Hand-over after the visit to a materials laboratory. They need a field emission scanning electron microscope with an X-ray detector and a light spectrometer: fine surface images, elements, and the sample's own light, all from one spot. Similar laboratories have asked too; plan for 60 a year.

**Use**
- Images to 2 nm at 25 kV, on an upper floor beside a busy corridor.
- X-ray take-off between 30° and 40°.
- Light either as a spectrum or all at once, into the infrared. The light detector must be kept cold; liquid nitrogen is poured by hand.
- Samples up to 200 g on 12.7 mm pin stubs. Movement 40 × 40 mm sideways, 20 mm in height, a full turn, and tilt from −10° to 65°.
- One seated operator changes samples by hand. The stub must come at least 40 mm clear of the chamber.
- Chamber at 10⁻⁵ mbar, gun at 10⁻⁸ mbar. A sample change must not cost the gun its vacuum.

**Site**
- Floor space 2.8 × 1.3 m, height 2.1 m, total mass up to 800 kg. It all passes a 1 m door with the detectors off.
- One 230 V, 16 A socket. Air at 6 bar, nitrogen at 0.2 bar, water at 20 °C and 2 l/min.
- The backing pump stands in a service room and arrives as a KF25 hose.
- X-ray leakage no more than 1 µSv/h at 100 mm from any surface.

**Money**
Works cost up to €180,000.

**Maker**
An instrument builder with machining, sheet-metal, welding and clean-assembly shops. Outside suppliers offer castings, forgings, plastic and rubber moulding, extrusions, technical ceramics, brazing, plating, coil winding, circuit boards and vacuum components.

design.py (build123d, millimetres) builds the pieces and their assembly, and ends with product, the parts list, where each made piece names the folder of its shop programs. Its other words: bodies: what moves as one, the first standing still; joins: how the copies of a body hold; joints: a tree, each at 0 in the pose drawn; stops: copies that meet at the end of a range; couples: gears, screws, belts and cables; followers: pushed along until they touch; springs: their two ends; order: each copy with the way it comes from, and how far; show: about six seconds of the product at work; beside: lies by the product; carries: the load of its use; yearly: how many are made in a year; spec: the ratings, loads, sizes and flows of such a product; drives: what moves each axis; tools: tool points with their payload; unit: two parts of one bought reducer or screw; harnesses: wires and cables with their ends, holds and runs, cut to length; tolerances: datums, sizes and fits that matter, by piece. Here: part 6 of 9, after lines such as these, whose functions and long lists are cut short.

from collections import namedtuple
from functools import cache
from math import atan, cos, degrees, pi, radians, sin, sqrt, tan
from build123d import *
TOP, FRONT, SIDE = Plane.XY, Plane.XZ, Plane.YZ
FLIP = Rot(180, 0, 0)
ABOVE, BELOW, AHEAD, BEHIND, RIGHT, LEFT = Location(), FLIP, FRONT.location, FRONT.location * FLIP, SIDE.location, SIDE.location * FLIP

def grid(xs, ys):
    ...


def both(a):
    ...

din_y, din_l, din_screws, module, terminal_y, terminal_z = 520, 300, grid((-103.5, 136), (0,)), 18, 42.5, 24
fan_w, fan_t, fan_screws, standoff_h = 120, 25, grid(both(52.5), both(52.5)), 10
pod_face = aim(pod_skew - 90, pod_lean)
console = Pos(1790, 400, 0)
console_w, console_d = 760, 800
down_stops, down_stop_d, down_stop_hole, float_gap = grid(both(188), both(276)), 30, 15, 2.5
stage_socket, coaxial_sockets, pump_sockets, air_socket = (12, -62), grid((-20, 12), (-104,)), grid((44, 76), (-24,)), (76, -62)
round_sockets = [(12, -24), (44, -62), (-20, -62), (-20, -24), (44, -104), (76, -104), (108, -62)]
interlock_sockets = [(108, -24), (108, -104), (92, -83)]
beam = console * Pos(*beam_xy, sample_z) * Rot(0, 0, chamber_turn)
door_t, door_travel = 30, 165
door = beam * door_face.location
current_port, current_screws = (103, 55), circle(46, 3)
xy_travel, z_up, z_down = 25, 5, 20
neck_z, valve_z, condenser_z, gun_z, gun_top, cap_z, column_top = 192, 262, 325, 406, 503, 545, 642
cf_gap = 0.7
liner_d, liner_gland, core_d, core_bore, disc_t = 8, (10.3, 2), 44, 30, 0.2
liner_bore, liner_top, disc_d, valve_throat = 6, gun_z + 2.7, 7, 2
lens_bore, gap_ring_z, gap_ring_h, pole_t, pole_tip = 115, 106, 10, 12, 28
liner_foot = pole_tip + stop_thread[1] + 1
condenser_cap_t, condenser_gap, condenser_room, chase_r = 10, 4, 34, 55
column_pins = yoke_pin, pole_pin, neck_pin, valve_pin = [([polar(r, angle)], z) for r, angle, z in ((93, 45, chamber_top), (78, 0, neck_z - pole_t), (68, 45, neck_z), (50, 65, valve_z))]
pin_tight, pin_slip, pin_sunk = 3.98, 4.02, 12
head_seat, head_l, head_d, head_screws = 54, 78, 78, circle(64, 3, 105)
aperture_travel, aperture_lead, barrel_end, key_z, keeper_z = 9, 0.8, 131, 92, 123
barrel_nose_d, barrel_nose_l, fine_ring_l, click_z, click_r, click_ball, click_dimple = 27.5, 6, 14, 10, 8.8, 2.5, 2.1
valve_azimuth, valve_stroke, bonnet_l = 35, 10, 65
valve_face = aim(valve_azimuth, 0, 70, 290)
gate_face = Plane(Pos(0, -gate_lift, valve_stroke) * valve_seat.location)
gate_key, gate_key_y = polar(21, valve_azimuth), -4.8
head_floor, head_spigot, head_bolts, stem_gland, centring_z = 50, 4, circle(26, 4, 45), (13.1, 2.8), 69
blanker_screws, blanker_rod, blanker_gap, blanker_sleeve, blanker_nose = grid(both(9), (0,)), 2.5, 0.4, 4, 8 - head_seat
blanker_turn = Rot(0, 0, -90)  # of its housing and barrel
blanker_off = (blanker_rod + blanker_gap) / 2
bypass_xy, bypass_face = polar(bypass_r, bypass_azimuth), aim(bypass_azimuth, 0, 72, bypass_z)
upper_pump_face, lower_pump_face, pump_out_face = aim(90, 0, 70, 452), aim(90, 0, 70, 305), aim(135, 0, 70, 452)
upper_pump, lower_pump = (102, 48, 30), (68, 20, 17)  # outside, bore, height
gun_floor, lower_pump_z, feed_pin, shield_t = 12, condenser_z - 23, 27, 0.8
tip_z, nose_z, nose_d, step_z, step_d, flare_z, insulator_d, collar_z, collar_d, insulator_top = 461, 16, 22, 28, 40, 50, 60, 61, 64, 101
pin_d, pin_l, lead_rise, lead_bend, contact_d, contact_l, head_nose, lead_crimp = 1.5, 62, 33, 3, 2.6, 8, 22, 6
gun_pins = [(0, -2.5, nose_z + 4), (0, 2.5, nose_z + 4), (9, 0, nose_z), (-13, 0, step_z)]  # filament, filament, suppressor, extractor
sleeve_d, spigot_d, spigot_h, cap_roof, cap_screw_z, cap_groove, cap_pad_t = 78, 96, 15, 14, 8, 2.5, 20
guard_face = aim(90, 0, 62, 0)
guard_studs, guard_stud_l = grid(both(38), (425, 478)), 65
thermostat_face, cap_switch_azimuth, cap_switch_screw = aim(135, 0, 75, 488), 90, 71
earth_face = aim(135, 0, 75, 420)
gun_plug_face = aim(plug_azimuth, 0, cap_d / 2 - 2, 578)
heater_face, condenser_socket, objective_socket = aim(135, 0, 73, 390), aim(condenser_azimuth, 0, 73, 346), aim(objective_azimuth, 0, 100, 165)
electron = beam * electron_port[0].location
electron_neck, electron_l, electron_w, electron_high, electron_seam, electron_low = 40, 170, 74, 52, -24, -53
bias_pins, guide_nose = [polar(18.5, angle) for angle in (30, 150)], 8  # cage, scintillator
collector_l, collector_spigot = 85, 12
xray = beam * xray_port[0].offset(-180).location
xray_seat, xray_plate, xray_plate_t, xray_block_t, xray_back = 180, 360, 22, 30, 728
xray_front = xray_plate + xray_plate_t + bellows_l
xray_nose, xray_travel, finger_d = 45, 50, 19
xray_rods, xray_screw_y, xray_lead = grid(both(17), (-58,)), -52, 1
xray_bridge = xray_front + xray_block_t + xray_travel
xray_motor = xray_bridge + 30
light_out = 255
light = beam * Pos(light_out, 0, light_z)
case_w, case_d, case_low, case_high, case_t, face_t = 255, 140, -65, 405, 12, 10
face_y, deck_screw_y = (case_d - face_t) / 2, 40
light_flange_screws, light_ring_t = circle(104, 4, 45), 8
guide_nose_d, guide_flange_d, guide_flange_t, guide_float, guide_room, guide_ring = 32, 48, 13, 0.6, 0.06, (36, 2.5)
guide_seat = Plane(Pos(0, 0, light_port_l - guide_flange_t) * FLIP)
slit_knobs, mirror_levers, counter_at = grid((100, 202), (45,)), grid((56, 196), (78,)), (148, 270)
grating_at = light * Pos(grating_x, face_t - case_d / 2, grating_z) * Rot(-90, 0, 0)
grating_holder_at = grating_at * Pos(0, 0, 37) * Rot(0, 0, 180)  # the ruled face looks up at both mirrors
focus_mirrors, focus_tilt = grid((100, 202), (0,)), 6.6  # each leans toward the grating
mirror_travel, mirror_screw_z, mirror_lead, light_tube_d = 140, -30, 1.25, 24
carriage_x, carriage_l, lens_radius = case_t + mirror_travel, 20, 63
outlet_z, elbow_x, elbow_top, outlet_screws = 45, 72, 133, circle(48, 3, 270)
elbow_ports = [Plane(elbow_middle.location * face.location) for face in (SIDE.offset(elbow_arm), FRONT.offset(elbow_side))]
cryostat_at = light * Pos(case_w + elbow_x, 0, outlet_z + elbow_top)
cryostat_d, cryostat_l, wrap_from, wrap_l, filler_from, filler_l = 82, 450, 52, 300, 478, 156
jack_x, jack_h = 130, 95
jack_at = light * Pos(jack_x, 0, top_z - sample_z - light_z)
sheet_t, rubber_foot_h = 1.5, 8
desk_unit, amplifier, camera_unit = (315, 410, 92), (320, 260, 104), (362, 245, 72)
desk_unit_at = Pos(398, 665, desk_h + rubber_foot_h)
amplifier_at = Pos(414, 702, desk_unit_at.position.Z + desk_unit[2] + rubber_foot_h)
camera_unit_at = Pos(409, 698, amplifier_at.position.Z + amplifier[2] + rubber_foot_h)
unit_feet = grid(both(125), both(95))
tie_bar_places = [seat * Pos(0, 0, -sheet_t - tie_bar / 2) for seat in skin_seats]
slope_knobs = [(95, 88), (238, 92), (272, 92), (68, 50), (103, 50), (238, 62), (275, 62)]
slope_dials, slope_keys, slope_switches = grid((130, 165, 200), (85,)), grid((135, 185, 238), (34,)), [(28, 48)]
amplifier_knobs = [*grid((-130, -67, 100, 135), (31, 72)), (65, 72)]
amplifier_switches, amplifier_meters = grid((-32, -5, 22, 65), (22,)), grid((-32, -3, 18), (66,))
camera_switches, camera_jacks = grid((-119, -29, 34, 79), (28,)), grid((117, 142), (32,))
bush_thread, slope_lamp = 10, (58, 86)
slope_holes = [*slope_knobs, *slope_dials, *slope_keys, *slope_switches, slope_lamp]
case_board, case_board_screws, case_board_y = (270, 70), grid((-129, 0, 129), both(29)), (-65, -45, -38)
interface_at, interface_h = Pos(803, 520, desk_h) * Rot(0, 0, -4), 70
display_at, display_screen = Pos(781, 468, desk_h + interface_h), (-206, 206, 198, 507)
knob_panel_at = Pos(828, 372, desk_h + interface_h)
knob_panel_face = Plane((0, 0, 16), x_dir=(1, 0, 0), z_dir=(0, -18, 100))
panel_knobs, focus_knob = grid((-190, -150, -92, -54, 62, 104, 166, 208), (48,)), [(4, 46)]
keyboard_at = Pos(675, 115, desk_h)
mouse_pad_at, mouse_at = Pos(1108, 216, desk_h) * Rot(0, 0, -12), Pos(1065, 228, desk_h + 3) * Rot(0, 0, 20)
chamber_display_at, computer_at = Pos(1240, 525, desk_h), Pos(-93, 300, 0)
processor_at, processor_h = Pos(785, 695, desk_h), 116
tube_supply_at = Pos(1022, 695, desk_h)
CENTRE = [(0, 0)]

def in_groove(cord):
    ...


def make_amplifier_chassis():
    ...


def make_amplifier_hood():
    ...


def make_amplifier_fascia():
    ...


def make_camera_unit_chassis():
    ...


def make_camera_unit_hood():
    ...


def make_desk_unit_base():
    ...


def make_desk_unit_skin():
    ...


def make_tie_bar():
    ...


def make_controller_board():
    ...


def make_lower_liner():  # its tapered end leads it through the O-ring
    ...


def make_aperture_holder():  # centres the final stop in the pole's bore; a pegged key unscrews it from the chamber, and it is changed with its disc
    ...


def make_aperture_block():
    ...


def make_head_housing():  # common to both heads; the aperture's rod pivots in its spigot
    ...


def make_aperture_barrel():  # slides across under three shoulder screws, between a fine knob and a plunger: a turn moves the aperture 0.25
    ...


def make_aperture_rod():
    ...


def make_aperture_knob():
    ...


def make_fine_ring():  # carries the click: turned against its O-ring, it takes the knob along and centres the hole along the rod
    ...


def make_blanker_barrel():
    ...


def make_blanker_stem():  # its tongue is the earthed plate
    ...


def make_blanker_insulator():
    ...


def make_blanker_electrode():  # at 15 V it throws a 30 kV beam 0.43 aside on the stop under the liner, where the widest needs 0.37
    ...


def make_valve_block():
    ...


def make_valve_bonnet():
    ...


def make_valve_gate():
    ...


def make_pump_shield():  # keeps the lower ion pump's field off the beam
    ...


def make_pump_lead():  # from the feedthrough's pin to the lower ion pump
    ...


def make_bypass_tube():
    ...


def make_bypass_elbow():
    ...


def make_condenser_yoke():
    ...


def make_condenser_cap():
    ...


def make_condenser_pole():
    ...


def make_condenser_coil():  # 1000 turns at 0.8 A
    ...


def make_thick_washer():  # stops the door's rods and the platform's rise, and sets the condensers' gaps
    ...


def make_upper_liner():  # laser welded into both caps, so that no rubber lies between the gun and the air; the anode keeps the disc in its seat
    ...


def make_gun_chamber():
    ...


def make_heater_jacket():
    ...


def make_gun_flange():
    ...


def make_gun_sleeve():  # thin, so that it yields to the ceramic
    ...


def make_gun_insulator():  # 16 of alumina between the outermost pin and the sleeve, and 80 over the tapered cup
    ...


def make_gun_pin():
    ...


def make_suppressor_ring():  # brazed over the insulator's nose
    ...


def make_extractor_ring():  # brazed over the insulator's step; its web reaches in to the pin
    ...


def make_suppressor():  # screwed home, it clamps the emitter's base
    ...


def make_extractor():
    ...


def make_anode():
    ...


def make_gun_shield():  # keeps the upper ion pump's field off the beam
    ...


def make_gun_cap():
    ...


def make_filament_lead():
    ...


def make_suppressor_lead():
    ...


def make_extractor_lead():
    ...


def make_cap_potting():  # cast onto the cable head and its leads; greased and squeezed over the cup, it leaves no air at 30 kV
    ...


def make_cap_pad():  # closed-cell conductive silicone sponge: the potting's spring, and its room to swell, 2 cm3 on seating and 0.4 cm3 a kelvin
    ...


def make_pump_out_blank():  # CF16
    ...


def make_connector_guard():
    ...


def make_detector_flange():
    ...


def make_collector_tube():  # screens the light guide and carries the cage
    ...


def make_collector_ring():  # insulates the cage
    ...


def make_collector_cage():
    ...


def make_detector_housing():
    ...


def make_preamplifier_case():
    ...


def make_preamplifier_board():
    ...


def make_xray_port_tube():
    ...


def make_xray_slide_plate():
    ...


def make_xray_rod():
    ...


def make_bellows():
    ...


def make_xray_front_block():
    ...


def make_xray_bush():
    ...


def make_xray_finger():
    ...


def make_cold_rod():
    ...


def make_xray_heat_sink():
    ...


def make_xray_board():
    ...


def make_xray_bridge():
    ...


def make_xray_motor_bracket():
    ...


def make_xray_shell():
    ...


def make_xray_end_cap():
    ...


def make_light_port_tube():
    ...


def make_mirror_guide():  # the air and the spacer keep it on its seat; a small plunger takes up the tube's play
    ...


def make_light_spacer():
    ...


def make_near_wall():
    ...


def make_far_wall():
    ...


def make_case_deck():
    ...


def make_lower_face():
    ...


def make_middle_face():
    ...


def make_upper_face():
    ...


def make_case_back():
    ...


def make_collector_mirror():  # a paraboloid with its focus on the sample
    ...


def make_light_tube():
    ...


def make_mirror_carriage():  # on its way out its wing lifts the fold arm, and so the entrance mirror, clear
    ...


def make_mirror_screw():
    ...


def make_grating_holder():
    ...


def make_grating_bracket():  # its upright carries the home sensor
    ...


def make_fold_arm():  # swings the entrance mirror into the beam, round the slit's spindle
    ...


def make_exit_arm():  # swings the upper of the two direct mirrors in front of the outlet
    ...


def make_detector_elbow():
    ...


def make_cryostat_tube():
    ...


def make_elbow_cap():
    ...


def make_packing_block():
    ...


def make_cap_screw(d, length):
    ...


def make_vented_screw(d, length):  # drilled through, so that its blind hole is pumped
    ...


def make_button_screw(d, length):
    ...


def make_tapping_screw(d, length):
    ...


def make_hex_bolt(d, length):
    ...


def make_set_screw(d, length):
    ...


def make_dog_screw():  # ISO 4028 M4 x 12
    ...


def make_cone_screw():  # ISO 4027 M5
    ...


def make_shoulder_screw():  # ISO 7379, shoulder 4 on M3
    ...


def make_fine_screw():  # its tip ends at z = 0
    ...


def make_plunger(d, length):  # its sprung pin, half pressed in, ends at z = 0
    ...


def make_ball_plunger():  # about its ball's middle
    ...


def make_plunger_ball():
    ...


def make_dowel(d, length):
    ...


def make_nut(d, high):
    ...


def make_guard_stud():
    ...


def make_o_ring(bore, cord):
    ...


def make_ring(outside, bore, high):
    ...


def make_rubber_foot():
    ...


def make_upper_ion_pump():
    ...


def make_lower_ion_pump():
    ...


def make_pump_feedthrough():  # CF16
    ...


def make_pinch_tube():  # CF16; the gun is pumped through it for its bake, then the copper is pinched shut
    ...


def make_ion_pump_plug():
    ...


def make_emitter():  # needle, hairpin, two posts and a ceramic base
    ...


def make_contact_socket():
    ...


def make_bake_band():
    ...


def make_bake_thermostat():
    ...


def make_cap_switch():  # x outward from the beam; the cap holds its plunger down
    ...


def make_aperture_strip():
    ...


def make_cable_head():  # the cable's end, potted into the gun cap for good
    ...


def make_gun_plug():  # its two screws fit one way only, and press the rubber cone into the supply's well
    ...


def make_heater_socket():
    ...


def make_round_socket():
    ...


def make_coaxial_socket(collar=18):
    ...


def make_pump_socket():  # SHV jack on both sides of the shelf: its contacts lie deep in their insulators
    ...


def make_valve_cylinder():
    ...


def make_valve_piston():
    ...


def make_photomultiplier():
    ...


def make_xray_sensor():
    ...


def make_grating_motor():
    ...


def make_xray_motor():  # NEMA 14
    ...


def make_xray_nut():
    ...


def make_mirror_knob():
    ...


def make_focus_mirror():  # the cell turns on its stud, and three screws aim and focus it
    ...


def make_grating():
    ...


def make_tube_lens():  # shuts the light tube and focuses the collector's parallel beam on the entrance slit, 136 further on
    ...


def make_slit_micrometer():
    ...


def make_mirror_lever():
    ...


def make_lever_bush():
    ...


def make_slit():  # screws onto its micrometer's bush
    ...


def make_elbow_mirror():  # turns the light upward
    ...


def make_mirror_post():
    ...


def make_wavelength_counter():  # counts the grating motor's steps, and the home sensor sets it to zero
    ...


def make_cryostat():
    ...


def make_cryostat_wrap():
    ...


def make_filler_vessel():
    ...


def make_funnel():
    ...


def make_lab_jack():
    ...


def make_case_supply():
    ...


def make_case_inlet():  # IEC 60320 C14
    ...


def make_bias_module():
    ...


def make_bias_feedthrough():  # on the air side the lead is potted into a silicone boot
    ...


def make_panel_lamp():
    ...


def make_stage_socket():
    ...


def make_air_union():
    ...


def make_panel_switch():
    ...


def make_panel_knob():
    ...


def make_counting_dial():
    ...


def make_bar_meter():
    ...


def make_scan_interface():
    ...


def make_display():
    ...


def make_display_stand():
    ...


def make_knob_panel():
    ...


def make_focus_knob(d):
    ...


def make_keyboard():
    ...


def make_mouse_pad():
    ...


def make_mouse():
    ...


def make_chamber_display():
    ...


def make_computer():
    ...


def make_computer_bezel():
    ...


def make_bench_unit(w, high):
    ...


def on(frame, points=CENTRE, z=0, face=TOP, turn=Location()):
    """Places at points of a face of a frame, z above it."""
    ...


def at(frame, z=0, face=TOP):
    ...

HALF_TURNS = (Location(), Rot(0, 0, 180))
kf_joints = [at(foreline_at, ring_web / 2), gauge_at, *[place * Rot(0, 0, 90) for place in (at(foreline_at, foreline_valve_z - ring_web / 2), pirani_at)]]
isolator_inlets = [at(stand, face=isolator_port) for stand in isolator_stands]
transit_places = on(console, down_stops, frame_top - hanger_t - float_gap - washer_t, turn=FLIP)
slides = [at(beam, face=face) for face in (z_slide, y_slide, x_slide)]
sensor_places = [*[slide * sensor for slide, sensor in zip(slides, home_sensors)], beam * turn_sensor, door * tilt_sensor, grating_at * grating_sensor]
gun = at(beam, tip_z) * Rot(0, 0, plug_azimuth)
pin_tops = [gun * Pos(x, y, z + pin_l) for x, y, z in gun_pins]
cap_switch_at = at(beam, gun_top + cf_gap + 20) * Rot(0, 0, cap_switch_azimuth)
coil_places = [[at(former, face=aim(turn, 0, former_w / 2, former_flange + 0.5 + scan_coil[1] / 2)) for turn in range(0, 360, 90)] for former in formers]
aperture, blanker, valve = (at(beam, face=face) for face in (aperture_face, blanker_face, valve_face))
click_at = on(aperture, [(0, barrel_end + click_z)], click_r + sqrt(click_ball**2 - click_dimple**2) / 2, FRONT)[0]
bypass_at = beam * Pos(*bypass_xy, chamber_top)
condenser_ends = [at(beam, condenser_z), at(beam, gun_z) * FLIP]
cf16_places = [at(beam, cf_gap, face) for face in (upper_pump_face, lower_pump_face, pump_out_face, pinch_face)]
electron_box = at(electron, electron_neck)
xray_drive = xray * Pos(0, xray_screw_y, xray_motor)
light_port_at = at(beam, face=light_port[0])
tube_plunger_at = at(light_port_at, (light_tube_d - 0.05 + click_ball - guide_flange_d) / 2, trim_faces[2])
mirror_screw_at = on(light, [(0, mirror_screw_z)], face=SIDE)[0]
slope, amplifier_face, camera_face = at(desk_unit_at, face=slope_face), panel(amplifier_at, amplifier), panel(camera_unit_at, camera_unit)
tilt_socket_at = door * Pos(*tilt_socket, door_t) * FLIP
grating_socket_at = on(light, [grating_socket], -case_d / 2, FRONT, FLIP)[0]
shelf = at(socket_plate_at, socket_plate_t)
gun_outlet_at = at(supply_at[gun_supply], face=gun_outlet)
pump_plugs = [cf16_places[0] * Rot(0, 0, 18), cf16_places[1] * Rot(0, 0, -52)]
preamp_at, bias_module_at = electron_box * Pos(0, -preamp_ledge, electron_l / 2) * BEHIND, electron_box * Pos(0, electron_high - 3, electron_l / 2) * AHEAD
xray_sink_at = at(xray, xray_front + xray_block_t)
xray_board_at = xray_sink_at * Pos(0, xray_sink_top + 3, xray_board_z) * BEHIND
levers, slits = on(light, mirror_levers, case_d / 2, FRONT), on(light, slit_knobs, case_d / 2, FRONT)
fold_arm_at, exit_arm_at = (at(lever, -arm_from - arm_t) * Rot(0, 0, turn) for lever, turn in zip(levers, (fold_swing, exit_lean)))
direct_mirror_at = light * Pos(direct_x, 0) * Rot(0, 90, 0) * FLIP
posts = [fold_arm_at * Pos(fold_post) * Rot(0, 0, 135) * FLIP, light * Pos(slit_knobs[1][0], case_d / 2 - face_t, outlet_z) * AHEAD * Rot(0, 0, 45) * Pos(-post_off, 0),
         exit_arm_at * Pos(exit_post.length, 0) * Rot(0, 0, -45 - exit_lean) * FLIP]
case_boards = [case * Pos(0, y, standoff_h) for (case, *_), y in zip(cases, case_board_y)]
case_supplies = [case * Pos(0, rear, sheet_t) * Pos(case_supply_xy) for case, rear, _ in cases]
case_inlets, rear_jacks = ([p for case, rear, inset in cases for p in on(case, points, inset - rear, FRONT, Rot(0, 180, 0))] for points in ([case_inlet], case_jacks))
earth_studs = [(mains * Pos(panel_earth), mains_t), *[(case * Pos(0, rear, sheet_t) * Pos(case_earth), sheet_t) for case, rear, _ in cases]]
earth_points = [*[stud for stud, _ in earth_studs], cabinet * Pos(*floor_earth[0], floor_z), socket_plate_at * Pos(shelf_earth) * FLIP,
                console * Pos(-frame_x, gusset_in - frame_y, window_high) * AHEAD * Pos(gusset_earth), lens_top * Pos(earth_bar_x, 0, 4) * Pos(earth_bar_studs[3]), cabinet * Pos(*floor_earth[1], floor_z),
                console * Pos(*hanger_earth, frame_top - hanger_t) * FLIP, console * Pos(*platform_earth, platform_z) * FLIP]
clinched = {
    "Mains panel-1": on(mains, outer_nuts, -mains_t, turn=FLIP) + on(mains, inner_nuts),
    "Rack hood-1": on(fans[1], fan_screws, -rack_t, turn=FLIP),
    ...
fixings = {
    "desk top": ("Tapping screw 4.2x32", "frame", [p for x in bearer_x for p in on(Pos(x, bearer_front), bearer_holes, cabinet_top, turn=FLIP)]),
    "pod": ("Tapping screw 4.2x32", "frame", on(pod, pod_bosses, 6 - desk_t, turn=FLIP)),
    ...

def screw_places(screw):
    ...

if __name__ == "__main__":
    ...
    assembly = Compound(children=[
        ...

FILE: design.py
        at(beam, liner_foot) * make_lower_liner(),  # Lower liner-1
        at(beam, pole_tip) * make_aperture_holder(),  # Aperture holder-1
        at(beam, neck_z) * make_aperture_block(),  # Aperture block-1
        aperture * make_head_housing(),  # Head housing-1
        blanker * blanker_turn * make_head_housing(),  # Head housing-2
        *[p * in_groove(2) * make_o_ring(24, 2) for p in (valve, bypass_at, at(beam, face=bypass_face))],  # Nose seal
        *[at(p, -head_spigot - stem_gland[1] / 2) * make_o_ring(9.5, 2) for p in (aperture, blanker)],  # Stem seal
        door * Pos(*current_port, door_t + 6) * FLIP * in_groove(2) * make_o_ring(9.5, 2),  # Stem seal-3
        at(aperture, head_l) * make_aperture_barrel(),  # Aperture barrel-1
        aperture * make_aperture_rod(),  # Aperture rod-1
        aperture * Pos(0, 0.2, -head_seat) * FRONT.location * make_aperture_strip(),  # Aperture strip-1
        at(aperture, barrel_end) * make_aperture_knob(),  # Aperture knob-1
        at(aperture, barrel_end) * make_fine_ring(),  # Fine ring-1
        at(aperture, barrel_end + barrel_nose_l / 2) * make_o_ring(24, 2),  # Nose seal-5
        click_at * make_ball_plunger(),  # Ball plunger-1
        click_at * make_plunger_ball(),  # Plunger ball-1
        at(blanker, head_l) * blanker_turn * make_blanker_barrel(),  # Blanker barrel-1
        blanker * make_blanker_stem(),  # Blanker stem-1
        blanker * Pos(blanker_off, 0, blanker_nose) * make_blanker_insulator(),  # Blanker insulator-1
        blanker * Pos(blanker_off, 0, -head_seat - 4) * make_blanker_electrode(),  # Blanker electrode-1
        at(blanker, head_l + 62) * make_coaxial_socket(),  # Coaxial socket-2
        at(beam, valve_z) * make_valve_block(),  # Valve block-1
        beam * Pos(*gate_key, valve_face.origin.Z + gate_key_y - 20) * make_dowel(4, 20),  # Index pin-2
        *[p * make_dowel(4, 20) for place, z in column_pins for p in on(beam, place, z - pin_sunk)],  # Index pin
        valve * make_valve_bonnet(),  # Valve bonnet-1
        at(valve, 10) * make_o_ring(11.5, 2),  # Gate stem seal-1
        valve * make_valve_gate(),  # Valve gate-1
        at(valve, -0.4, gate_face) * make_o_ring(3.8, 1.5),  # Gate seal-1
        at(valve, bonnet_l) * make_valve_cylinder(),  # Valve cylinder-1
        at(valve, bonnet_l) * make_valve_piston(),  # Valve piston-1
        bypass_at * make_bypass_tube(),  # Bypass tube-1
        at(beam, face=bypass_face) * make_bypass_elbow(),  # Bypass elbow-1
        at(beam, lower_pump_z) * make_lower_ion_pump(),  # Lower ion pump-1
        at(beam, lower_pump_z - 1) * make_pump_shield(),  # Pump shield-1
        at(beam, lower_pump[0] / 2 - 70, lower_pump_face) * make_pump_lead(),  # Pump lead-1
        at(beam, condenser_z) * make_condenser_yoke(),  # Condenser yoke-1
        *[at(end, condenser_cap_t + 2) * make_condenser_coil() for end in condenser_ends],  # Condenser coil
        *[at(end, condenser_cap_t) * make_thick_washer() for end in condenser_ends],  # Thick washer
        *[place * make_condenser_pole() for place in condenser_ends],  # Condenser pole
        *[place * make_condenser_cap() for place in condenser_ends],  # Condenser cap

        at(beam, condenser_z) * make_upper_liner(),  # Upper liner-1
        *[at(beam, z - disc_t) * make_ring(disc_d, 0.4, disc_t) for z in (liner_top, pole_tip)],  # Pumping aperture
        at(beam, gun_z) * make_gun_chamber(),  # Gun chamber-1
        at(beam, gun_z + gun_floor) * make_upper_ion_pump(),  # Upper ion pump-1
        at(beam, gun_z + gun_floor) * make_gun_shield(),  # Gun shield-1
        at(beam, gun_z + gun_floor + shield_t) * make_anode(),  # Anode-1
        at(beam, gun_z) * make_bake_band(),  # Bake band-1
        at(beam, face=thermostat_face) * make_bake_thermostat(),  # Bake thermostat-1
        *[place * make_ring(9, 4.3, 0.8) for place in [at(beam, face=earth_face), *earth_points]],  # Earth washer
        *[at(stud, 0.8) * make_nut(4, 3.2) for stud, _ in earth_studs],  # Earth nut
        cap_switch_at * make_cap_switch(),  # Cap switch-1
        at(beam, gun_z) * make_heater_jacket(),  # Heater jacket-1
        at(beam, gun_top - 0.65) * make_ring(120.45, 101.8, 2),  # Gun gasket-1
        at(beam, gun_top + cf_gap) * make_gun_flange(),  # Gun flange-1
        gun * make_gun_sleeve(),  # Gun sleeve-1
        gun * make_gun_insulator(),  # Gun insulator-1
        *[gun * Pos(*pin) * make_gun_pin() for pin in gun_pins],  # Gun pin
        *[place * make_contact_socket() for place in [*[gun * Pos(*pin) for pin in gun_pins[:2]], *pin_tops]],  # Contact socket
        at(gun, nose_z) * make_suppressor_ring(),  # Suppressor ring-1
        at(gun, step_z) * make_extractor_ring(),  # Extractor ring-1
        gun * make_emitter(),  # Emitter-1
        gun * make_suppressor(),  # Suppressor-1
        gun * make_extractor(),  # Extractor-1
        *[place * make_filament_lead() for place in pin_tops[:2]],  # Filament lead
        pin_tops[2] * make_suppressor_lead(),  # Suppressor lead-1
        pin_tops[3] * make_extractor_lead(),  # Extractor lead-1
        gun * make_cap_potting(),  # Cap potting-1
        at(beam, column_top - cap_roof - cap_pad_t) * make_cap_pad(),  # Cap pad-1
        at(beam, cap_z) * make_gun_cap(),  # Gun cap-1
        at(beam, face=gun_plug_face) * make_cable_head(),  # Cable head-1
        gun_outlet_at * make_gun_plug(),  # Gun plug-1
        *[at(p, -cf_gap - 0.65) * make_ring(21.25, 16, 2) for p in cf16_places],  # Small gasket
        *[place * make_pump_feedthrough() for place in cf16_places[:2]],  # Pump feedthrough
        *[place * make_ion_pump_plug() for place in pump_plugs],  # Ion pump plug
        cf16_places[2] * make_pump_out_blank(),  # Pump-out blank-1
        cf16_places[3] * make_pinch_tube(),  # Pinch-off tube-1
        at(beam, face=heater_face) * make_heater_socket(),  # Heater socket-1
        *[place * make_round_socket() for place in [at(beam, face=condenser_socket), at(beam, face=objective_socket), electron_box * Pos(0, 14, electron_l)]],  # Round socket
        *[place * make_guard_stud() for place in on(beam, guard_studs, face=guard_face)],  # Guard stud
        at(beam, guard_stud_l, guard_face) * make_connector_guard(),  # Connector guard-1
        electron * make_detector_flange(),  # Detector flange-1
        at(electron, -85 - guide_nose) * make_ring(16, 0, 85 + guide_nose + electron_neck),  # Light guide-1
        *[place * make_bias_feedthrough() for place in on(electron, bias_pins)],  # Bias feedthrough
        bias_module_at * make_bias_module(),  # Bias module-1
        preamp_at * make_preamplifier_board(),  # Preamplifier board-1
        electron * make_collector_tube(),  # Collector tube-1
        at(electron, -collector_l) * make_collector_ring(),  # Collector ring-1
        at(electron, -85) * make_collector_cage(),  # Collector cage-1
        electron_box * make_detector_housing(),  # Detector housing-1
        electron_box * make_photomultiplier(),
        electron_box * make_preamplifier_case(),  # Preamplifier case-1
        at(xray, xray_seat) * make_xray_port_tube(),  # X-ray port tube-1
        at(xray, xray_plate) * make_xray_slide_plate(),  # X-ray slide plate-1
        *[place * make_xray_rod() for place in on(xray, xray_rods, xray_plate + xray_plate_t)],  # X-ray rod
        at(xray, xray_bridge) * make_xray_bridge(),  # X-ray bridge-1
        at(xray, xray_plate + xray_plate_t) * make_bellows(),  # Bellows-2
        at(xray, xray_front) * make_xray_front_block(),  # X-ray front block-1
        *[place * make_xray_bush() for place in on(xray, xray_rods, xray_front)],  # X-ray bush
        at(xray, xray_nose + 10) * make_xray_finger(),  # X-ray finger-1
        at(xray, xray_nose) * make_xray_sensor(),  # X-ray sensor-1
        at(xray, xray_nose + 22) * make_cold_rod(),  # Cold rod-1
        xray_sink_at * make_xray_heat_sink(),  # X-ray heat sink-1
        xray_board_at * make_xray_board(),  # X-ray board-1
        xray_drive * make_xray_motor_bracket(),  # X-ray motor bracket-1
        xray_drive * make_xray_motor(),  # X-ray motor-1
        at(xray_drive, -77) * make_ring(5, 0, 106.95),  # X-ray screw-1
        at(xray_drive, xray_bridge + 6 - xray_motor) * make_xray_nut(),  # X-ray nut-1
        at(xray, xray_front + 8) * make_xray_shell(),  # X-ray shell-1
        at(xray, xray_back - 8) * make_xray_end_cap(),  # X-ray end cap-1
        xray * Pos(0, xray_screw_y, xray_back) * make_round_socket(),  # Round socket-4
        *[place * make_round_socket() for place in on(shelf, round_sockets)],  # Round socket
        tilt_socket_at * make_round_socket(),  # Round socket-12
        grating_socket_at * make_round_socket(),  # Round socket-13
        *[place * make_coaxial_socket() for place in on(shelf, coaxial_sockets)],  # Coaxial socket
        *[place * make_pump_socket() for place in on(shelf, pump_sockets)],  # Pump socket
        *[place * make_coaxial_socket(14) for place in on(shelf, interlock_sockets)],  # Interlock socket
        shelf * Pos(*stage_socket) * make_stage_socket(),  # Stage socket-1
        shelf * Pos(*air_socket) * make_air_union(),  # Air union-1
        light_port_at * make_light_port_tube(),  # Light port tube-1
        at(light_port_at, face=guide_seat) * in_groove(guide_ring[1]) * make_o_ring(*guide_ring),  # Small port seal-6
        light_port_at * make_mirror_guide(),  # Mirror guide-1
        tube_plunger_at * make_ball_plunger(),  # Ball plunger-2
        tube_plunger_at * make_plunger_ball(),  # Plunger ball-2
        at(light_port_at, 31.4) * make_o_ring(24, 2),  # Nose seal-6
        at(light, -light_ring_t, SIDE) * make_light_spacer(),  # Light spacer-1
        light * make_near_wall(),  # Near wall-1
        light * Pos(case_w - case_t, 0) * make_far_wall(),  # Far wall-1
        light * Pos(case_t, 0, case_low + case_t) * FLIP * make_case_deck(),  # Case deck-1
        light * Pos(case_t, 0, case_high - case_t) * make_case_deck(),  # Case deck-2
        light * Pos(case_t, -face_y) * make_lower_face(),  # Lower face-1
        light * Pos(case_t, -face_y) * make_middle_face(),  # Middle face-1
        light * Pos(case_t, -face_y) * make_upper_face(),  # Upper face-1
        light * Pos(case_t, face_y) * make_case_back(),  # Case back-1
        light * Pos(mirror_travel - light_out, 0) * make_collector_mirror(),  # Collector mirror-1
        at(light, mirror_travel - light_out + 25, SIDE) * make_light_tube(),  # Light tube-1
        at(light, carriage_x + carriage_l - 4, SIDE) * make_tube_lens(),  # Tube window-1
        light * Pos(carriage_x, 0) * make_mirror_carriage(),  # Mirror carriage-1
        mirror_screw_at * make_mirror_screw(),  # Mirror screw-1
        at(mirror_screw_at, case_w + 1) * make_mirror_knob(),  # Mirror knob-1
        *[place * turn * make_focus_mirror() for place, turn in zip(on(light, focus_mirrors, case_high - case_t), HALF_TURNS)],  # Focus mirror
        grating_at * make_grating_bracket(),  # Grating bracket-1
        at(grating_at, 6) * make_grating_motor(),  # Grating motor-1
        at(grating_at, 24.05) * make_ring(5, 0, 26),  # Grating shaft-1
        grating_holder_at * make_grating_holder(),  # Grating holder-1
        grating_holder_at * make_grating(),  # Grating-1
        *[place * make_slit_micrometer() for place in slits],  # Slit micrometer
        *[place * make_slit() for place in slits],  # Slit
        *[place * make_mirror_lever() for place in levers],  # Mirror lever
        *[place * make_lever_bush() for place in levers],  # Lever bush
        fold_arm_at * make_fold_arm(),  # Fold arm-1
        exit_arm_at * make_exit_arm(),  # Exit arm-1
        *[place * make_mirror_post() for place in posts],  # Mirror post
        *[place * make_wavelength_counter() for place in on(light, [counter_at], case_d / 2, FRONT)],  # Wavelength counter
        light * Pos(case_w, 0, outlet_z) * make_detector_elbow(),  # Detector elbow-1
        light * Pos(case_w + elbow_x, 0, outlet_z) * make_elbow_mirror(),  # Elbow mirror-1
        direct_mirror_at * make_elbow_mirror(),  # Elbow mirror-2
        light * Pos(case_w + elbow_x, 0, outlet_z) * make_cryostat_tube(),  # Cryostat tube-1
        *[light * Pos(case_w, 0, outlet_z) * port.location * make_elbow_cap() for port in elbow_ports],  # Elbow cap
        cryostat_at * make_cryostat(),  # Cryostat-1
        at(cryostat_at, filler_from) * make_filler_vessel(),  # Filler vessel-1
        at(cryostat_at, wrap_from) * make_cryostat_wrap(),  # Cryostat wrap-1
        at(cryostat_at, filler_from + filler_l) * make_funnel(),  # Funnel-1
        jack_at * make_lab_jack(),  # Lab jack-1
        *[place * FLIP * make_thick_washer() for place in transit_places],  # Thick washer
        *[place * make_packing_block() for place in on(jack_at, grid((-34, 28), (0,)), jack_h)],  # Packing block
        desk_unit_at * make_desk_unit_base(),  # Desk unit base-1
        desk_unit_at * make_desk_unit_skin(),  # Desk unit skin-1
        *[desk_unit_at * place * make_tie_bar() for place in tie_bar_places],  # Tie bar
        amplifier_at * make_amplifier_chassis(),  # Amplifier chassis-1
        amplifier_at * make_amplifier_hood(),  # Amplifier hood-1
        amplifier_at * Pos(0, 2 - amplifier[1] / 2) * make_amplifier_fascia(),  # Amplifier fascia-1
        camera_unit_at * make_camera_unit_chassis(),  # Camera unit chassis-1
        camera_unit_at * make_camera_unit_hood(),  # Camera unit hood-1
        *[place * make_rubber_foot() for place in on(desk_unit_at, [(x, 1.8 * y) for x, y in unit_feet]) + on(amplifier_at, unit_feet) + on(camera_unit_at, unit_feet)],  # Rubber foot
        *[place * make_panel_knob() for place in on(slope, slope_knobs) + on(amplifier_face, amplifier_knobs, 1)],  # Panel knob
        *[place * make_counting_dial() for place in on(slope, slope_dials)],  # Counting dial
        *[place * make_panel_switch() for place in on(slope, slope_switches) + on(amplifier_face, amplifier_switches, 1) + on(camera_face, camera_switches) + on(slope, slope_keys)],  # Panel switch
        *[place * make_bar_meter() for place in on(amplifier_face, amplifier_meters, 1)],  # Bar meter
        *[place * make_coaxial_socket() for place in on(camera_face, camera_jacks) + rear_jacks[1:]],  # Coaxial socket
        rear_jacks[0] * make_coaxial_socket(14),  # Interlock socket-4
        *[place * make_nut(bush_thread, 5) for place in on(slope, slope_holes, -sheet_t, turn=FLIP)],  # Bush nut
        *[place * make_nut(bush_thread, 5) for place in on(amplifier_face, amplifier_knobs + amplifier_switches + amplifier_meters, -sheet_t, turn=FLIP)],  # Bush nut
        *[place * make_nut(bush_thread, 5) for place in on(camera_face, camera_switches + camera_jacks, -sheet_t, turn=FLIP)],  # Bush nut
        *[at(place, -sheet_t) * FLIP * make_nut(bush_thread, 5) for place in rear_jacks],  # Bush nut
        slope * Pos(slope_lamp) * make_panel_lamp(),  # Panel lamp-1
        *[place * make_case_inlet() for place in case_inlets],  # Case inlet
        *[place * make_case_supply() for place in case_supplies],  # Case supply
        *[place * make_ring(4.2, 3, standoff_h) for board in case_boards for place in on(board, case_board_screws, -standoff_h)],  # Standoff
        *[place * make_controller_board() for place in case_boards],  # Controller board
        interface_at * make_scan_interface(),  # Scan interface-1
        display_at * make_display(),  # Display-1
        display_at * make_display_stand(),  # Display stand-1
        knob_panel_at * make_knob_panel(),  # Knob panel-1
        *[place * make_focus_knob(21) for place in on(knob_panel_at, panel_knobs, face=knob_panel_face)],  # Small knob
        *[place * make_focus_knob(48) for place in on(knob_panel_at, focus_knob, face=knob_panel_face)],  # Large knob
        keyboard_at * make_keyboard(),  # Keyboard-1
        mouse_pad_at * make_mouse_pad(),  # Mouse pad-1
        mouse_at * make_mouse(),  # Mouse-1
        chamber_display_at * make_chamber_display(),  # Chamber display-1
        *[at(processor_at, z) * make_bench_unit(250, processor_h) for z in (0, processor_h)],  # Pulse processor
        tube_supply_at * make_bench_unit(200, 180),  # Tube supply-1
        computer_at * make_computer(),  # Computer-1
        computer_at * make_computer_bezel(),  # Computer bezel-1
        *[place * make_button_screw(3, 6) for place in screw_places("Button screw M3x6")],  # Button screw M3x6
        *[place * make_button_screw(4, 8) for place in screw_places("Button screw M4x8")],  # Button screw M4x8
        *[place * make_cap_screw(2, 3) for place in screw_places("Cap screw M2x3")],  # Cap screw M2x3
        *[place * make_cap_screw(2, 6) for place in screw_places("Cap screw M2x6")],  # Cap screw M2x6
        *[place * make_cap_screw(2, 10) for place in screw_places("Cap screw M2x10")],  # Cap screw M2x10
        *[place * make_cap_screw(3, 8) for place in screw_places("Cap screw M3x8")],  # Cap screw M3x8
        *[place * make_cap_screw(3, 12) for place in screw_places("Cap screw M3x12")],  # Cap screw M3x12
        *[place * make_cap_screw(4, 12) for place in screw_places("Cap screw M4x12")],  # Cap screw M4x12
        *[place * make_cap_screw(4, 16) for place in screw_places("Cap screw M4x16")],  # Cap screw M4x16
        *[place * make_cap_screw(4, 30) for place in screw_places("Cap screw M4x30")],  # Cap screw M4x30
        *[place * make_cap_screw(4, 40) for place in screw_places("Cap screw M4x40")],  # Cap screw M4x40
        *[place * make_cap_screw(5, 10) for place in screw_places("Cap screw M5x10")],  # Cap screw M5x10
        *[place * make_cap_screw(6, 25) for place in screw_places("Cap screw M6x25")],  # Cap screw M6x25
        *[place * make_cap_screw(6, 110) for place in screw_places("Cap screw M6x110")],  # Cap screw M6x110
        *[place * make_cap_screw(8, 30) for place in screw_places("Cap screw M8x30")],  # Cap screw M8x30
        *[place * make_cap_screw(10, 85) for place in screw_places("Cap screw M10x85")],  # Cap screw M10x85
        *[place * make_plunger(10, 23) for place in screw_places("Spring plunger M10x23")],  # Spring plunger M10x23
        *[place * make_fine_screw() for place in screw_places("Fine screw M6x20")],  # Fine screw M6x20
        *[place * make_shoulder_screw() for place in screw_places("Shoulder screw 4x4")],  # Shoulder screw 4x4
        *[place * make_cone_screw() for place in screw_places("Cone screw M5x8")],  # Cone screw M5x8
        *[place * make_vented_screw(3, 8) for place in screw_places("Vented screw M3x8")],  # Vented screw M3x8
        *[place * make_hex_bolt(8, 35) for place in screw_places("Hexagon bolt M8x35")],  # Hexagon bolt M8x35
        *[place * make_set_screw(3, 5) for place in screw_places("Set screw M3x5")],  # Set screw M3x5
        *[place * make_dog_screw() for place in screw_places("Dog screw M4x12")],  # Dog screw M4x12
        *[place * make_tapping_screw(2.9, 9.5) for place in screw_places("Tapping screw 2.9x9.5")],  # Tapping screw 2.9x9.5
        *[place * make_tapping_screw(4.2, 32) for place in screw_places("Tapping screw 4.2x32")],  # Tapping screw 4.2x32
    ])


# Materials and finishes
STEEL, SHEET, ALUMINIUM, CASE_SHEET = "mild steel S235", "steel DC01", "aluminium 6061-T6", "aluminium 5052-H32"
STAINLESS, CLEAN_STEEL, BRONZE, RESIN, WINDING = "stainless steel 304L", "stainless steel 316L", "bronze CuSn12", "cast polyurethane", "copper winding"
SOFT_IRON = "mild steel S235"
TITANIUM, KOVAR, MU_METAL, ALUMINA, COPPER = "titanium grade 2", "nickel alloy Kovar", "nickel alloy mu-metal", "ceramic Al2O3", "copper OFHC"
GREY, DESK_GREY, WARM_GREY, COOL_GREY, MID_GREY = "#bdb9ae paint", "#d3cec1 paint", "#b7b3aa paint", "#b4b4b0 paint", "#8f908c paint"
CREAM, WHITE, BLACK, BRIGHT = "#cdc7ab paint", "#dedcd6 paint", "black plastic", "polished stainless steel"
YELLOW_ZINC, OLIVE_ZINC, BLACK_ANODISED, BOARD_GREEN, BEIGE = "#c4a04e zinc", "#8a7a5e zinc", "#1c1c1e anodised aluminium", "#1d5a2c plastic", "#b9a888 plastic"

# Bought units of several pieces
HINGE = "steel butt hinge 44 x 38"
TILT_BEARING = "stainless ball bearing 61812 C3, 60 x 78 x 10"
PLATTER_BEARING = "preloaded stainless crossed roller bearing 10 x 21 x 5, vacuum greased"
TILT_MOTOR = "geared DC servo motor 26 with encoder, 24 V 10 W, 0.3 N m at 200 rpm"
ENCODER = "rotary encoder with detents and knob"
GUIDE = "miniature ball guide size 7, 85 long, vacuum greased"
STAGE_MOTOR = "vacuum stepper motor NEMA 8, 24 V 0.5 A, with lead screw 4 x 0.5 and nut"
TURN_MOTOR = "vacuum geared stepper motor 10, 6 V 0.25 A, 6 mN m"
TURN_GEARS = "worm reducer set, module 0.5, 60:1, PEEK wheel with index pin"
CYLINDER = "air cylinder bore 32, stroke 10, spring extended, with reed switches"
XRAY_MOTOR = "stepper motor NEMA 14, 24 V 0.7 A, 0.2 N m, with lead screw 5 x 1 and nut"
GRATING_MOTOR = "geared stepper motor 44, 24 V 0.4 A, 0.5 N m"
CRYOSTAT = "nitrogen-cooled infrared photomultiplier with filler"
DISPLAY = "20 inch flat display 230 V 55 W"
TUBE_DISPLAY = "9 inch video monitor 230 V 25 W"
COMPUTER = "tower computer 230 V 300 W"
LEVER = "two-position detent lever"
CLICK = "ball spring plunger M4 x 9 with PEEK ball and locking patch, 4 to 10 N over 0.8"


def made(folder, material, finish=None, **more):
    return {"folder": folder, "material": material, "finish": finish or material, **more}


def bought(name, finish, grams, threads=(), **more):
    return {"bought": name, "finish": finish, "grams": grams, **({"threads": threads} if threads else {}), **more}


def o_ring(size):
    return {"bought": f"ORING {size}", "material": "rubber FKM"}


def spot(frame, x=0, y=0, z=0):
    return [round(v, 4) for v in (frame * Pos(x, y, z)).position]


def way(frame, x=0, y=0, z=1):
    return [round(v, 7) for v in (frame * Pos(x, y, z)).position - frame.position]


def female(d, pitch, z0, z1, points=CENTRE, face=TOP):
    return [{"male": False, "d": d, "pitch": pitch, "from": spot(face.location, x, y, z0), "to": spot(face.location, x, y, z1)} for x, y in points]


def male(d, pitch, z0, z1, points=CENTRE):
    return [{**thread, "male": True} for thread in female(d, pitch, z0, z1, points)]


def bush(length):
    return male(bush_thread, 0.75, -length, 0)


def each(piece, last, first=1):
    return [f"{piece}-{k}" for k in range(first, last + 1)]


def screws(key):
    """The copies of one set of fixings."""
    kind, _, places = fixings[key]
    before = sum(len(fixings[k][2]) for k in list(fixings)[: list(fixings).index(key)] if fixings[k][0] == kind)
    return each(kind, before + len(places), before + 1)


def screws_on(body):
    return [copy for key in fixings if fixings[key][1] == body for copy in screws(key)]


def nuts_in(*sheets):
    names = [sheet for sheet, places in clinched.items() for _ in places]
    return [f"Clinch nut-{k}" for k, sheet in enumerate(names, 1) if sheet in sheets]


def join(how, first, *others):
    return [[other, first, how] for other in others]


def joint(name, kind, fixed, moving, frame, limits=None, **more):
    """A joint about or along the frame's z."""
    return {"name": name, "type": kind, "on": fixed, "moves": moving, "at": spot(frame), "axis": way(frame), **({"range": list(limits)} if limits else {}), **more}


def put(copies, source=Location(), travel=100, **more):
    """One step; the copies come in along the z of the frame source."""
    return {"put": [copies] if isinstance(copies, str) else copies, "from": way(source), "travel": travel, **more}


def in_turn(copies, source=Location(), travel=100):
    return [put(copy, source, travel) for copy in copies]


def led(copies, frame, *moves):
    """One step of several moves, given in the frame, from the place outward."""
    return {"put": [copies] if isinstance(copies, str) else copies, "path": [way(frame, *move) for move in moves]}


def fasten(*keys):
    """Steps for sets of screws: those that point one way go in together."""
    steps = []
    for key in keys:
        ways = {}
        for copy, place in zip(screws(key), fixings[key][2]):
            ways.setdefault(tuple(way(place)), []).append(copy)
        length = float(fixings[key][0].rpartition("x")[2])
        steps += [{"put": copies, "from": list(source), "travel": length + 2} for source, copies in ways.items()]
    return steps


def clinch(*sheets):
    return [put(copy, place, 5) for sheet in sheets for copy, place in zip(nuts_in(sheet), clinched[sheet])]


def singly(key, travel=0):
    """Steps for screws inside a case, which go in one at a time."""
    length = float(fixings[key][0].rpartition("x")[2])
    return [put(copy, place, travel or length + 2) for copy, place in zip(screws(key), fixings[key][2])]


def sidled(key, out, source, side):
    """Steps for screws that come in sideways, along the z of the frame source, before they go home."""
    return [{"put": [copy], "path": [way(place, z=out), way(source, z=side)]} for copy, place in zip(screws(key), fixings[key][2])]


def round_neck(key, neck, out, side, *beyond):
    """Steps for the screws of a flange behind a wider piece: they come in toward the neck's axis."""
    steps = []
    for copy, place in zip(screws(key), fixings[key][2]):
        x, y, _ = (neck.inverse() * place).position
        steps.append({"put": [copy], "path": [way(place, z=out), way(neck, *Vector(x, y).normalized() * side), *beyond]})
    return steps


def group(name, *steps):
    return {"group": name, "steps": list(steps)}


def fittings(name, k):
    """The home sensor of a stage axis and, where its bed moves, the clamp of its wires."""
    frame = sensor_places[k - 1]
    steps = [put(f"Home sensor-{k}", frame, 20), *fasten(f"{name} sensor")]
    return steps + [put(f"Wire clamp-{k - 1}", frame, 20), *fasten(f"{name} clamp")] if f"{name} clamp" in fixings else steps


def earth_steps(k):
    """An earth point: a stud with washer and nut, or a washer under a screw."""
    washer = put(f"Earth washer-{k + 1}", earth_points[k - 1], 10)
    return [*fasten(f"earth {k}"), washer, put(f"Earth nut-{k}", earth_points[k - 1], 10)] if k <= len(earth_studs) else [washer, *fasten(f"earth {k}")]


def case_floor_steps(k):
    """Earth stud, supply and board of a controller."""
    return [put(each("Standoff", 6 * k + 4, 6 * k - 1), BELOW, 12), *earth_steps(k + 1), put([f"Case supply-{k}", CASE_BOARDS[k - 1]]), *fasten(f"case supply {k}", f"case board {k}")]


def case_rear_steps(k):
    return [put([f"Case inlet-{k}", *REAR_JACKS[2 * k - 2:2 * k]], BEHIND, 30), put(each("Bush nut", 42 + 2 * k, 41 + 2 * k), AHEAD, 12)]


def coil_set(k):
    """A former with its four coils."""
    return group(f"coil set {k}", put(f"Scan former-{k}"), *[put(f"Scan coil-{4 * k - 3 + n}", place, 10) for n, place in enumerate(coil_places[k - 1])])


def kf_joint(k, source, step):
    """Ring, seal, the piece that joins, and the clamp."""
    frame = kf_joints[k - 1]
    return [*in_turn([f"Centring ring-{k}", f"Foreline seal-{k}"], source, 30), step, put(f"Clamp half-{2 * k - 1}", frame * BEHIND, 35), put(f"Clamp half-{2 * k}", frame * AHEAD, 35)]


def slide_steps(name, k, table):
    """Guides, motor and table of one stage slide."""
    frame = slides[k - 1]
    return [
        *[put([f"Guide rail-{n}", f"Guide block-{n}"], frame, 30) for n in (2 * k - 1, 2 * k)], *fasten(f"{name} rails"),
        led([f"Stage motor-{k}", f"Stage screw-{k}", f"Stage nut-{k}"], frame, (-2, 0, 0), (0, 0, 30)), *fasten(f"{name} motor"),
        *fittings(name, k),
        put(table, frame, 30), *fasten(f"{name} table"),
    ]


STAGE = (("z", 1, "cradle", "knee", "Tilt cradle-1", (-z_up, z_down)), ("y", 2, "knee", "y table", "Stage knee-1", both(xy_travel)), ("x", 3, "y table", "x table", "Y table-1", both(xy_travel)))
LOCK_OUT = 360 * 11
GUN_LEADS = [*each("Filament lead", 2), "Suppressor lead-1", "Extractor lead-1"]
RAIL_UNITS = ["Contactor-1", "Standby supply-1", *each("Line breaker", 3), *each("Contactor", 3, 2), *each("Terminal block", 2)]
CARDS, CASE_BOARDS = ["Scan card-1", "Video card-1", "Stage card-1"], each("Controller board", 3)
SUPPLIES, REAR_JACKS = ["Gun supply-1", "Mains transformer-1", "Low voltage supply-1", "Ion pump supply-1"], ["Interlock socket-4", *each("Coaxial socket", 11, 7)]


def turns(travel, pitch):
    return 360 * travel / pitch

desk_steps = [
    put("Cabinet cheek-1"), put(each("Cabinet rail", 4), RIGHT), put("Cabinet floor-1", RIGHT, 1400), put("Cabinet cheek-2", RIGHT),
    put(each("Desk bearer", 3)), put(each("Desk gusset", 2) + each("Desk foot", 2), AHEAD, 500),
    put(each("Glide block", 6), BELOW, 60), put(each("Glide", 6), BELOW, 40),
    put("Desk top-1"), *singly("desk top"), put("Tie mount-13", RIGHT, 20), put("Tie mount-14", BELOW, 20),
    group("pod", put("Button pod-1"), put(["On button-1", "Standby button-1", "Off button-1", *each("Vacuum button", 2)], pod_face.location, 30), put(each("Bush nut", 5), pod_face.location * FLIP, 20), put("Pod lid-1")),
    put("@pod"), *singly("pod", 130),
    put("Knee panel-1", AHEAD, 500), *sidled("knee panel", 290, BEHIND, 450),
    put(SUPPLIES, BEHIND, 400), *sidled("supplies", 290, BEHIND, 450),
    group("backplane", put("Backplane-1"), put(each("Card socket", 3), BEHIND, 20)),
    *[group(f"card {k}", put(card), put(f"Card plug-{k}", RIGHT, 20)) for k, card in enumerate(CARDS, 1)],
    group("rack hood", put("Rack hood-1"), *clinch("Rack hood-1")),
    group("rack", put("Rack side-2"), *in_turn([each("Rack rail", 4), "Rack side-1"], RIGHT), *fasten("rack rails"), put("Cable comb-1", BEHIND, 20), *fasten("comb"),
          put(each("Card guide", 3), ABOVE, 20), put(each("Card guide", 6, 4), BELOW, 20),
          put("@backplane", AHEAD, 30), *fasten("backplane"), *in_turn(["@card 1", "@card 2", "@card 3"], BEHIND, 190),
          put("@rack hood", ABOVE, 140), *fasten("rack hood"), put("Fan-2"), *fasten("fan 2")),
    put("@rack", BEHIND, 300), *singly("rack"), *earth_steps(5), *earth_steps(9), put([*each("Tie mount", 8, 7), "Tie mount-15"], BEHIND, 40),
    group("rail", put("Mounting rail-1"), *in_turn(RAIL_UNITS, RIGHT, din_l)),
    group("mains panel", put("Mains panel-1"), *clinch("Mains panel-1"), put([*each("Standoff", 4), "Mains inlet-1", "Main switch-1", "Bake outlet-1", "Outlet strip-1"], BEHIND, 50), *fasten("outlet strip"), *earth_steps(1),
          *in_turn(["@rail", [*each("Duct", 2), *each("Tie mount", 17, 16), "Fan-1", "Power board-1"]], AHEAD), *fasten("din rail", "ducts", "fan 1", "power board")),
    put("@mains panel", BEHIND), *fasten("mains panel"),
]

console_steps = [
    put("Frame leg-1"), put(each("Side rail", 2), BEHIND), put("Frame leg-2", BEHIND),
    put(each("Head rail", 2) + each("Sill rail", 2), RIGHT), put(each("Frame leg", 4, 3), RIGHT), put(each("Side rail", 4, 3), RIGHT),
    put(each("Leg plate", 4), BELOW, 20), put(each("Isolator hanger", 2)), put("Socket plate-1", AHEAD, 150), put("Service plate-1"), put("Foreline post-1", BEHIND),
    put(each("Frame gusset", 2), AHEAD), put(each("Frame gusset", 4, 3), BEHIND), put(["Hinge strip-1", "Lock strip-1"], AHEAD),
    put(each("Levelling foot", 4), BELOW, 60), *in_turn(each("Tie mount", 6, 3), RIGHT), put("Tie mount-18", AHEAD, 20), *earth_steps(6), *earth_steps(7),
    put(each("Pump socket", 2), ABOVE, 60), *in_turn([*each("Round socket", 11, 5), *each("Coaxial socket", 4, 3), *each("Interlock socket", 3), "Stage socket-1", "Air union-1"], ABOVE, 30),
    put(each("Tie rod", 12), ABOVE, 200),
    *in_turn(each("Isolator dish", 3), BELOW, 30), led("Isolator dish-4", console, (0, 0, -30), (-20, 0, 0), (0, 200, 0)), put(each("Dish nut", 12), BELOW, 20),
    put(each("Isolator", 4), ABOVE, 200), *fasten("dishes"),
    *[put(f"Hose fitting-{k}", inlet, 20) for k, inlet in enumerate(isolator_inlets, 5)],
    group("manifold", put("Air manifold-1"), put("Air regulator-1", RIGHT, 20), put(each("Hose fitting", 4), ABOVE, 20)),
    *in_turn(["@manifold", "Junction box-1"], ABOVE, 40), *fasten("manifold", "junction box"), *in_turn(["Small seal-1", "Pilot valve-1"], ABOVE, 20), *fasten("pilot valve"), put(each("Service union", 4), BEHIND, 30),
    put("Earth washer-11", BELOW, 70), *singly("earth 10", 70), *fasten("platform"), group("platform", put("Platform-1"), put(each("Down stop", 4), BELOW, 25)), put("@platform"),
    *[led(copy, console, (0, 0, -75), (-x / 4, 0, 0), (0, -y - console_d / 2, 0)) for copies in (each("Thick washer", 8, 5), screws("transit locks")) for copy, (x, y) in zip(copies, down_stops)],
    *earth_steps(11),
    put("Console top-1"), *round_neck("console top", console, 140, 150), put([*each("Tie mount", 12, 9), "Tie mount-19"], ABOVE, 10),
]

column_steps = [
    *[coil_set(k) for k in range(1, 6)],
    group("gap ring", *in_turn(["Gap ring-1", "Wide seal-2", "Port seal-5"], ABOVE, 20)),
    group("objective pole", put("Objective pole-1"), put("Index pin-5"), put("Ferrite sleeve-1", ABOVE, 110), put("Objective coil-1", BELOW, 170)),
    group("scan coils", *in_turn([*[f"@coil set {k}" for k in range(1, 5)], "Coil board-1"], ABOVE, 20)),
    *in_turn(["Index pin-3", "Objective seal-1", "Objective yoke-1", "Index pin-4"], ABOVE, 150), *fasten("objective"),
    *in_turn(["@gap ring", "@objective pole"], ABOVE, 180), *fasten("pole"), *in_turn(["Small seal-2", "@scan coils"], ABOVE, 130),
    put("Round socket-2", at(beam, face=objective_socket), 30),
    group("aperture block", put("Aperture block-1"), put("Index pin-6"), put("Lower liner-1", BELOW, 30)),
    put("@aperture block", ABOVE, 180), *fasten("aperture block"),
    group("final stop", *in_turn(["Aperture holder-1", "Pumping aperture-2"], BELOW, 20)), put("@final stop", BELOW, 40),
    group("valve block", put("Valve block-1"), put("Index pin-2", BELOW, 30)),
    *in_turn(["Port seal-3", "@valve block"]), *fasten("valve block"), *in_turn(["Lower ion pump-1", "Pump shield-1"]), *fasten("lower pump"),
    group("condenser", put("Condenser yoke-1"), *in_turn(["@coil set 5", "Condenser coil-2"]), put("Condenser coil-1", BELOW), put("Round socket-1", at(beam, face=condenser_socket), 30),
          *in_turn(["Condenser pole-1", "Thick washer-3", "Condenser cap-1"], BELOW),
          *in_turn(["Condenser pole-2", "Thick washer-4", "Condenser cap-2"]), *fasten("condenser caps"), put("Upper liner-1")),
    *in_turn(["Metal seal-1", "@condenser", "Metal seal-2", "Gun chamber-1"]), *fasten("column"),
    *in_turn(["Pumping aperture-1", "Gun shield-1", "Anode-1", "Upper ion pump-1"]), *fasten("upper pump"), {"put": ["Bake band-1"], "in_place": "wound"}, put("Heater jacket-1"), *fasten("jacket"),
    group("gun insulator", put("Gun insulator-1"), *in_turn(["Gun sleeve-1", "Extractor ring-1", "Suppressor ring-1"], BELOW), put(each("Gun pin", 4))),
    group("gun", put("Gun flange-1"), put("@gun insulator"), *in_turn([each("Contact socket", 2), "Emitter-1", "Suppressor-1", "Extractor-1"], BELOW, 40)),
    group("gun cap", put("Gun cap-1"), put("Cap pad-1", BELOW), put("Cable head-1", at(beam, face=gun_plug_face), 60), *[led(copy, gun, (-lead_crimp - 1, 0, 0), (0, 0, -60)) for copy in GUN_LEADS[::-1]],
          put(each("Contact socket", 6, 3), BELOW, 20), {"put": ["Cap potting-1"], "in_place": "poured"}),
    *in_turn(["Gun gasket-1", "@gun"]), *fasten("gun flange"), put("Cap switch-1"), *fasten("cap switch"), put("@gun cap"), *fasten("gun cap"),
    put("Pump lead-1", cf16_places[1], 60),
    *[step for k, copy in enumerate([*each("Pump feedthrough", 2), "Pump-out blank-1", "Pinch-off tube-1"]) for step in in_turn([f"Small gasket-{k + 1}", copy], cf16_places[k], 40)],
    *fasten("small flanges"), put(each("Ion pump plug", 2), cf16_places[0], 40),
    put(["Bake thermostat-1", "Earth washer-1"], at(beam, face=heater_face), 30), *fasten("gun earth"), put("Heater socket-1", at(beam, face=heater_face), 30), *fasten("heater socket"),
    put(each("Guard stud", 4), at(beam, face=guard_face), 60), put("Connector guard-1", at(beam, face=guard_face), 80), *fasten("guard"),
    group("aperture drive", put("Aperture rod-1"), put("Aperture strip-1"), *fasten("aperture strip"), *in_turn(["Aperture barrel-1", "Nose seal-5", "Fine ring-1", "Aperture knob-1"], aperture, 60),
          *fasten("aperture keys"), put(["Ball plunger-1", "Plunger ball-1"], click_at, 15)),
    *[step for k, head in ((1, aperture), (2, blanker)) for step in in_turn([f"Stem seal-{k}", f"Head housing-{k}"], head, 60)], *fasten("heads"),
    put("@aperture drive", aperture, 150), *singly("aperture barrel", 15), *singly("centring"), *singly("cross knob"),
    group("blanker", put("Blanker stem-1"), *in_turn(["Blanker insulator-1", "Blanker electrode-1"], blanker, 130)),
    put("@blanker", blanker, 150), *fasten("blanker stem"),
    group("blanker barrel", put("Blanker barrel-1"), put("Coaxial socket-2", blanker, 30)), put("@blanker barrel", blanker, 50), *fasten("blanker barrel"),
    group("gate", put(["Valve cylinder-1", "Valve piston-1"]), put("Valve gate-1", valve * FLIP, 30), put("Gate seal-1", at(valve, face=gate_face), 20)),
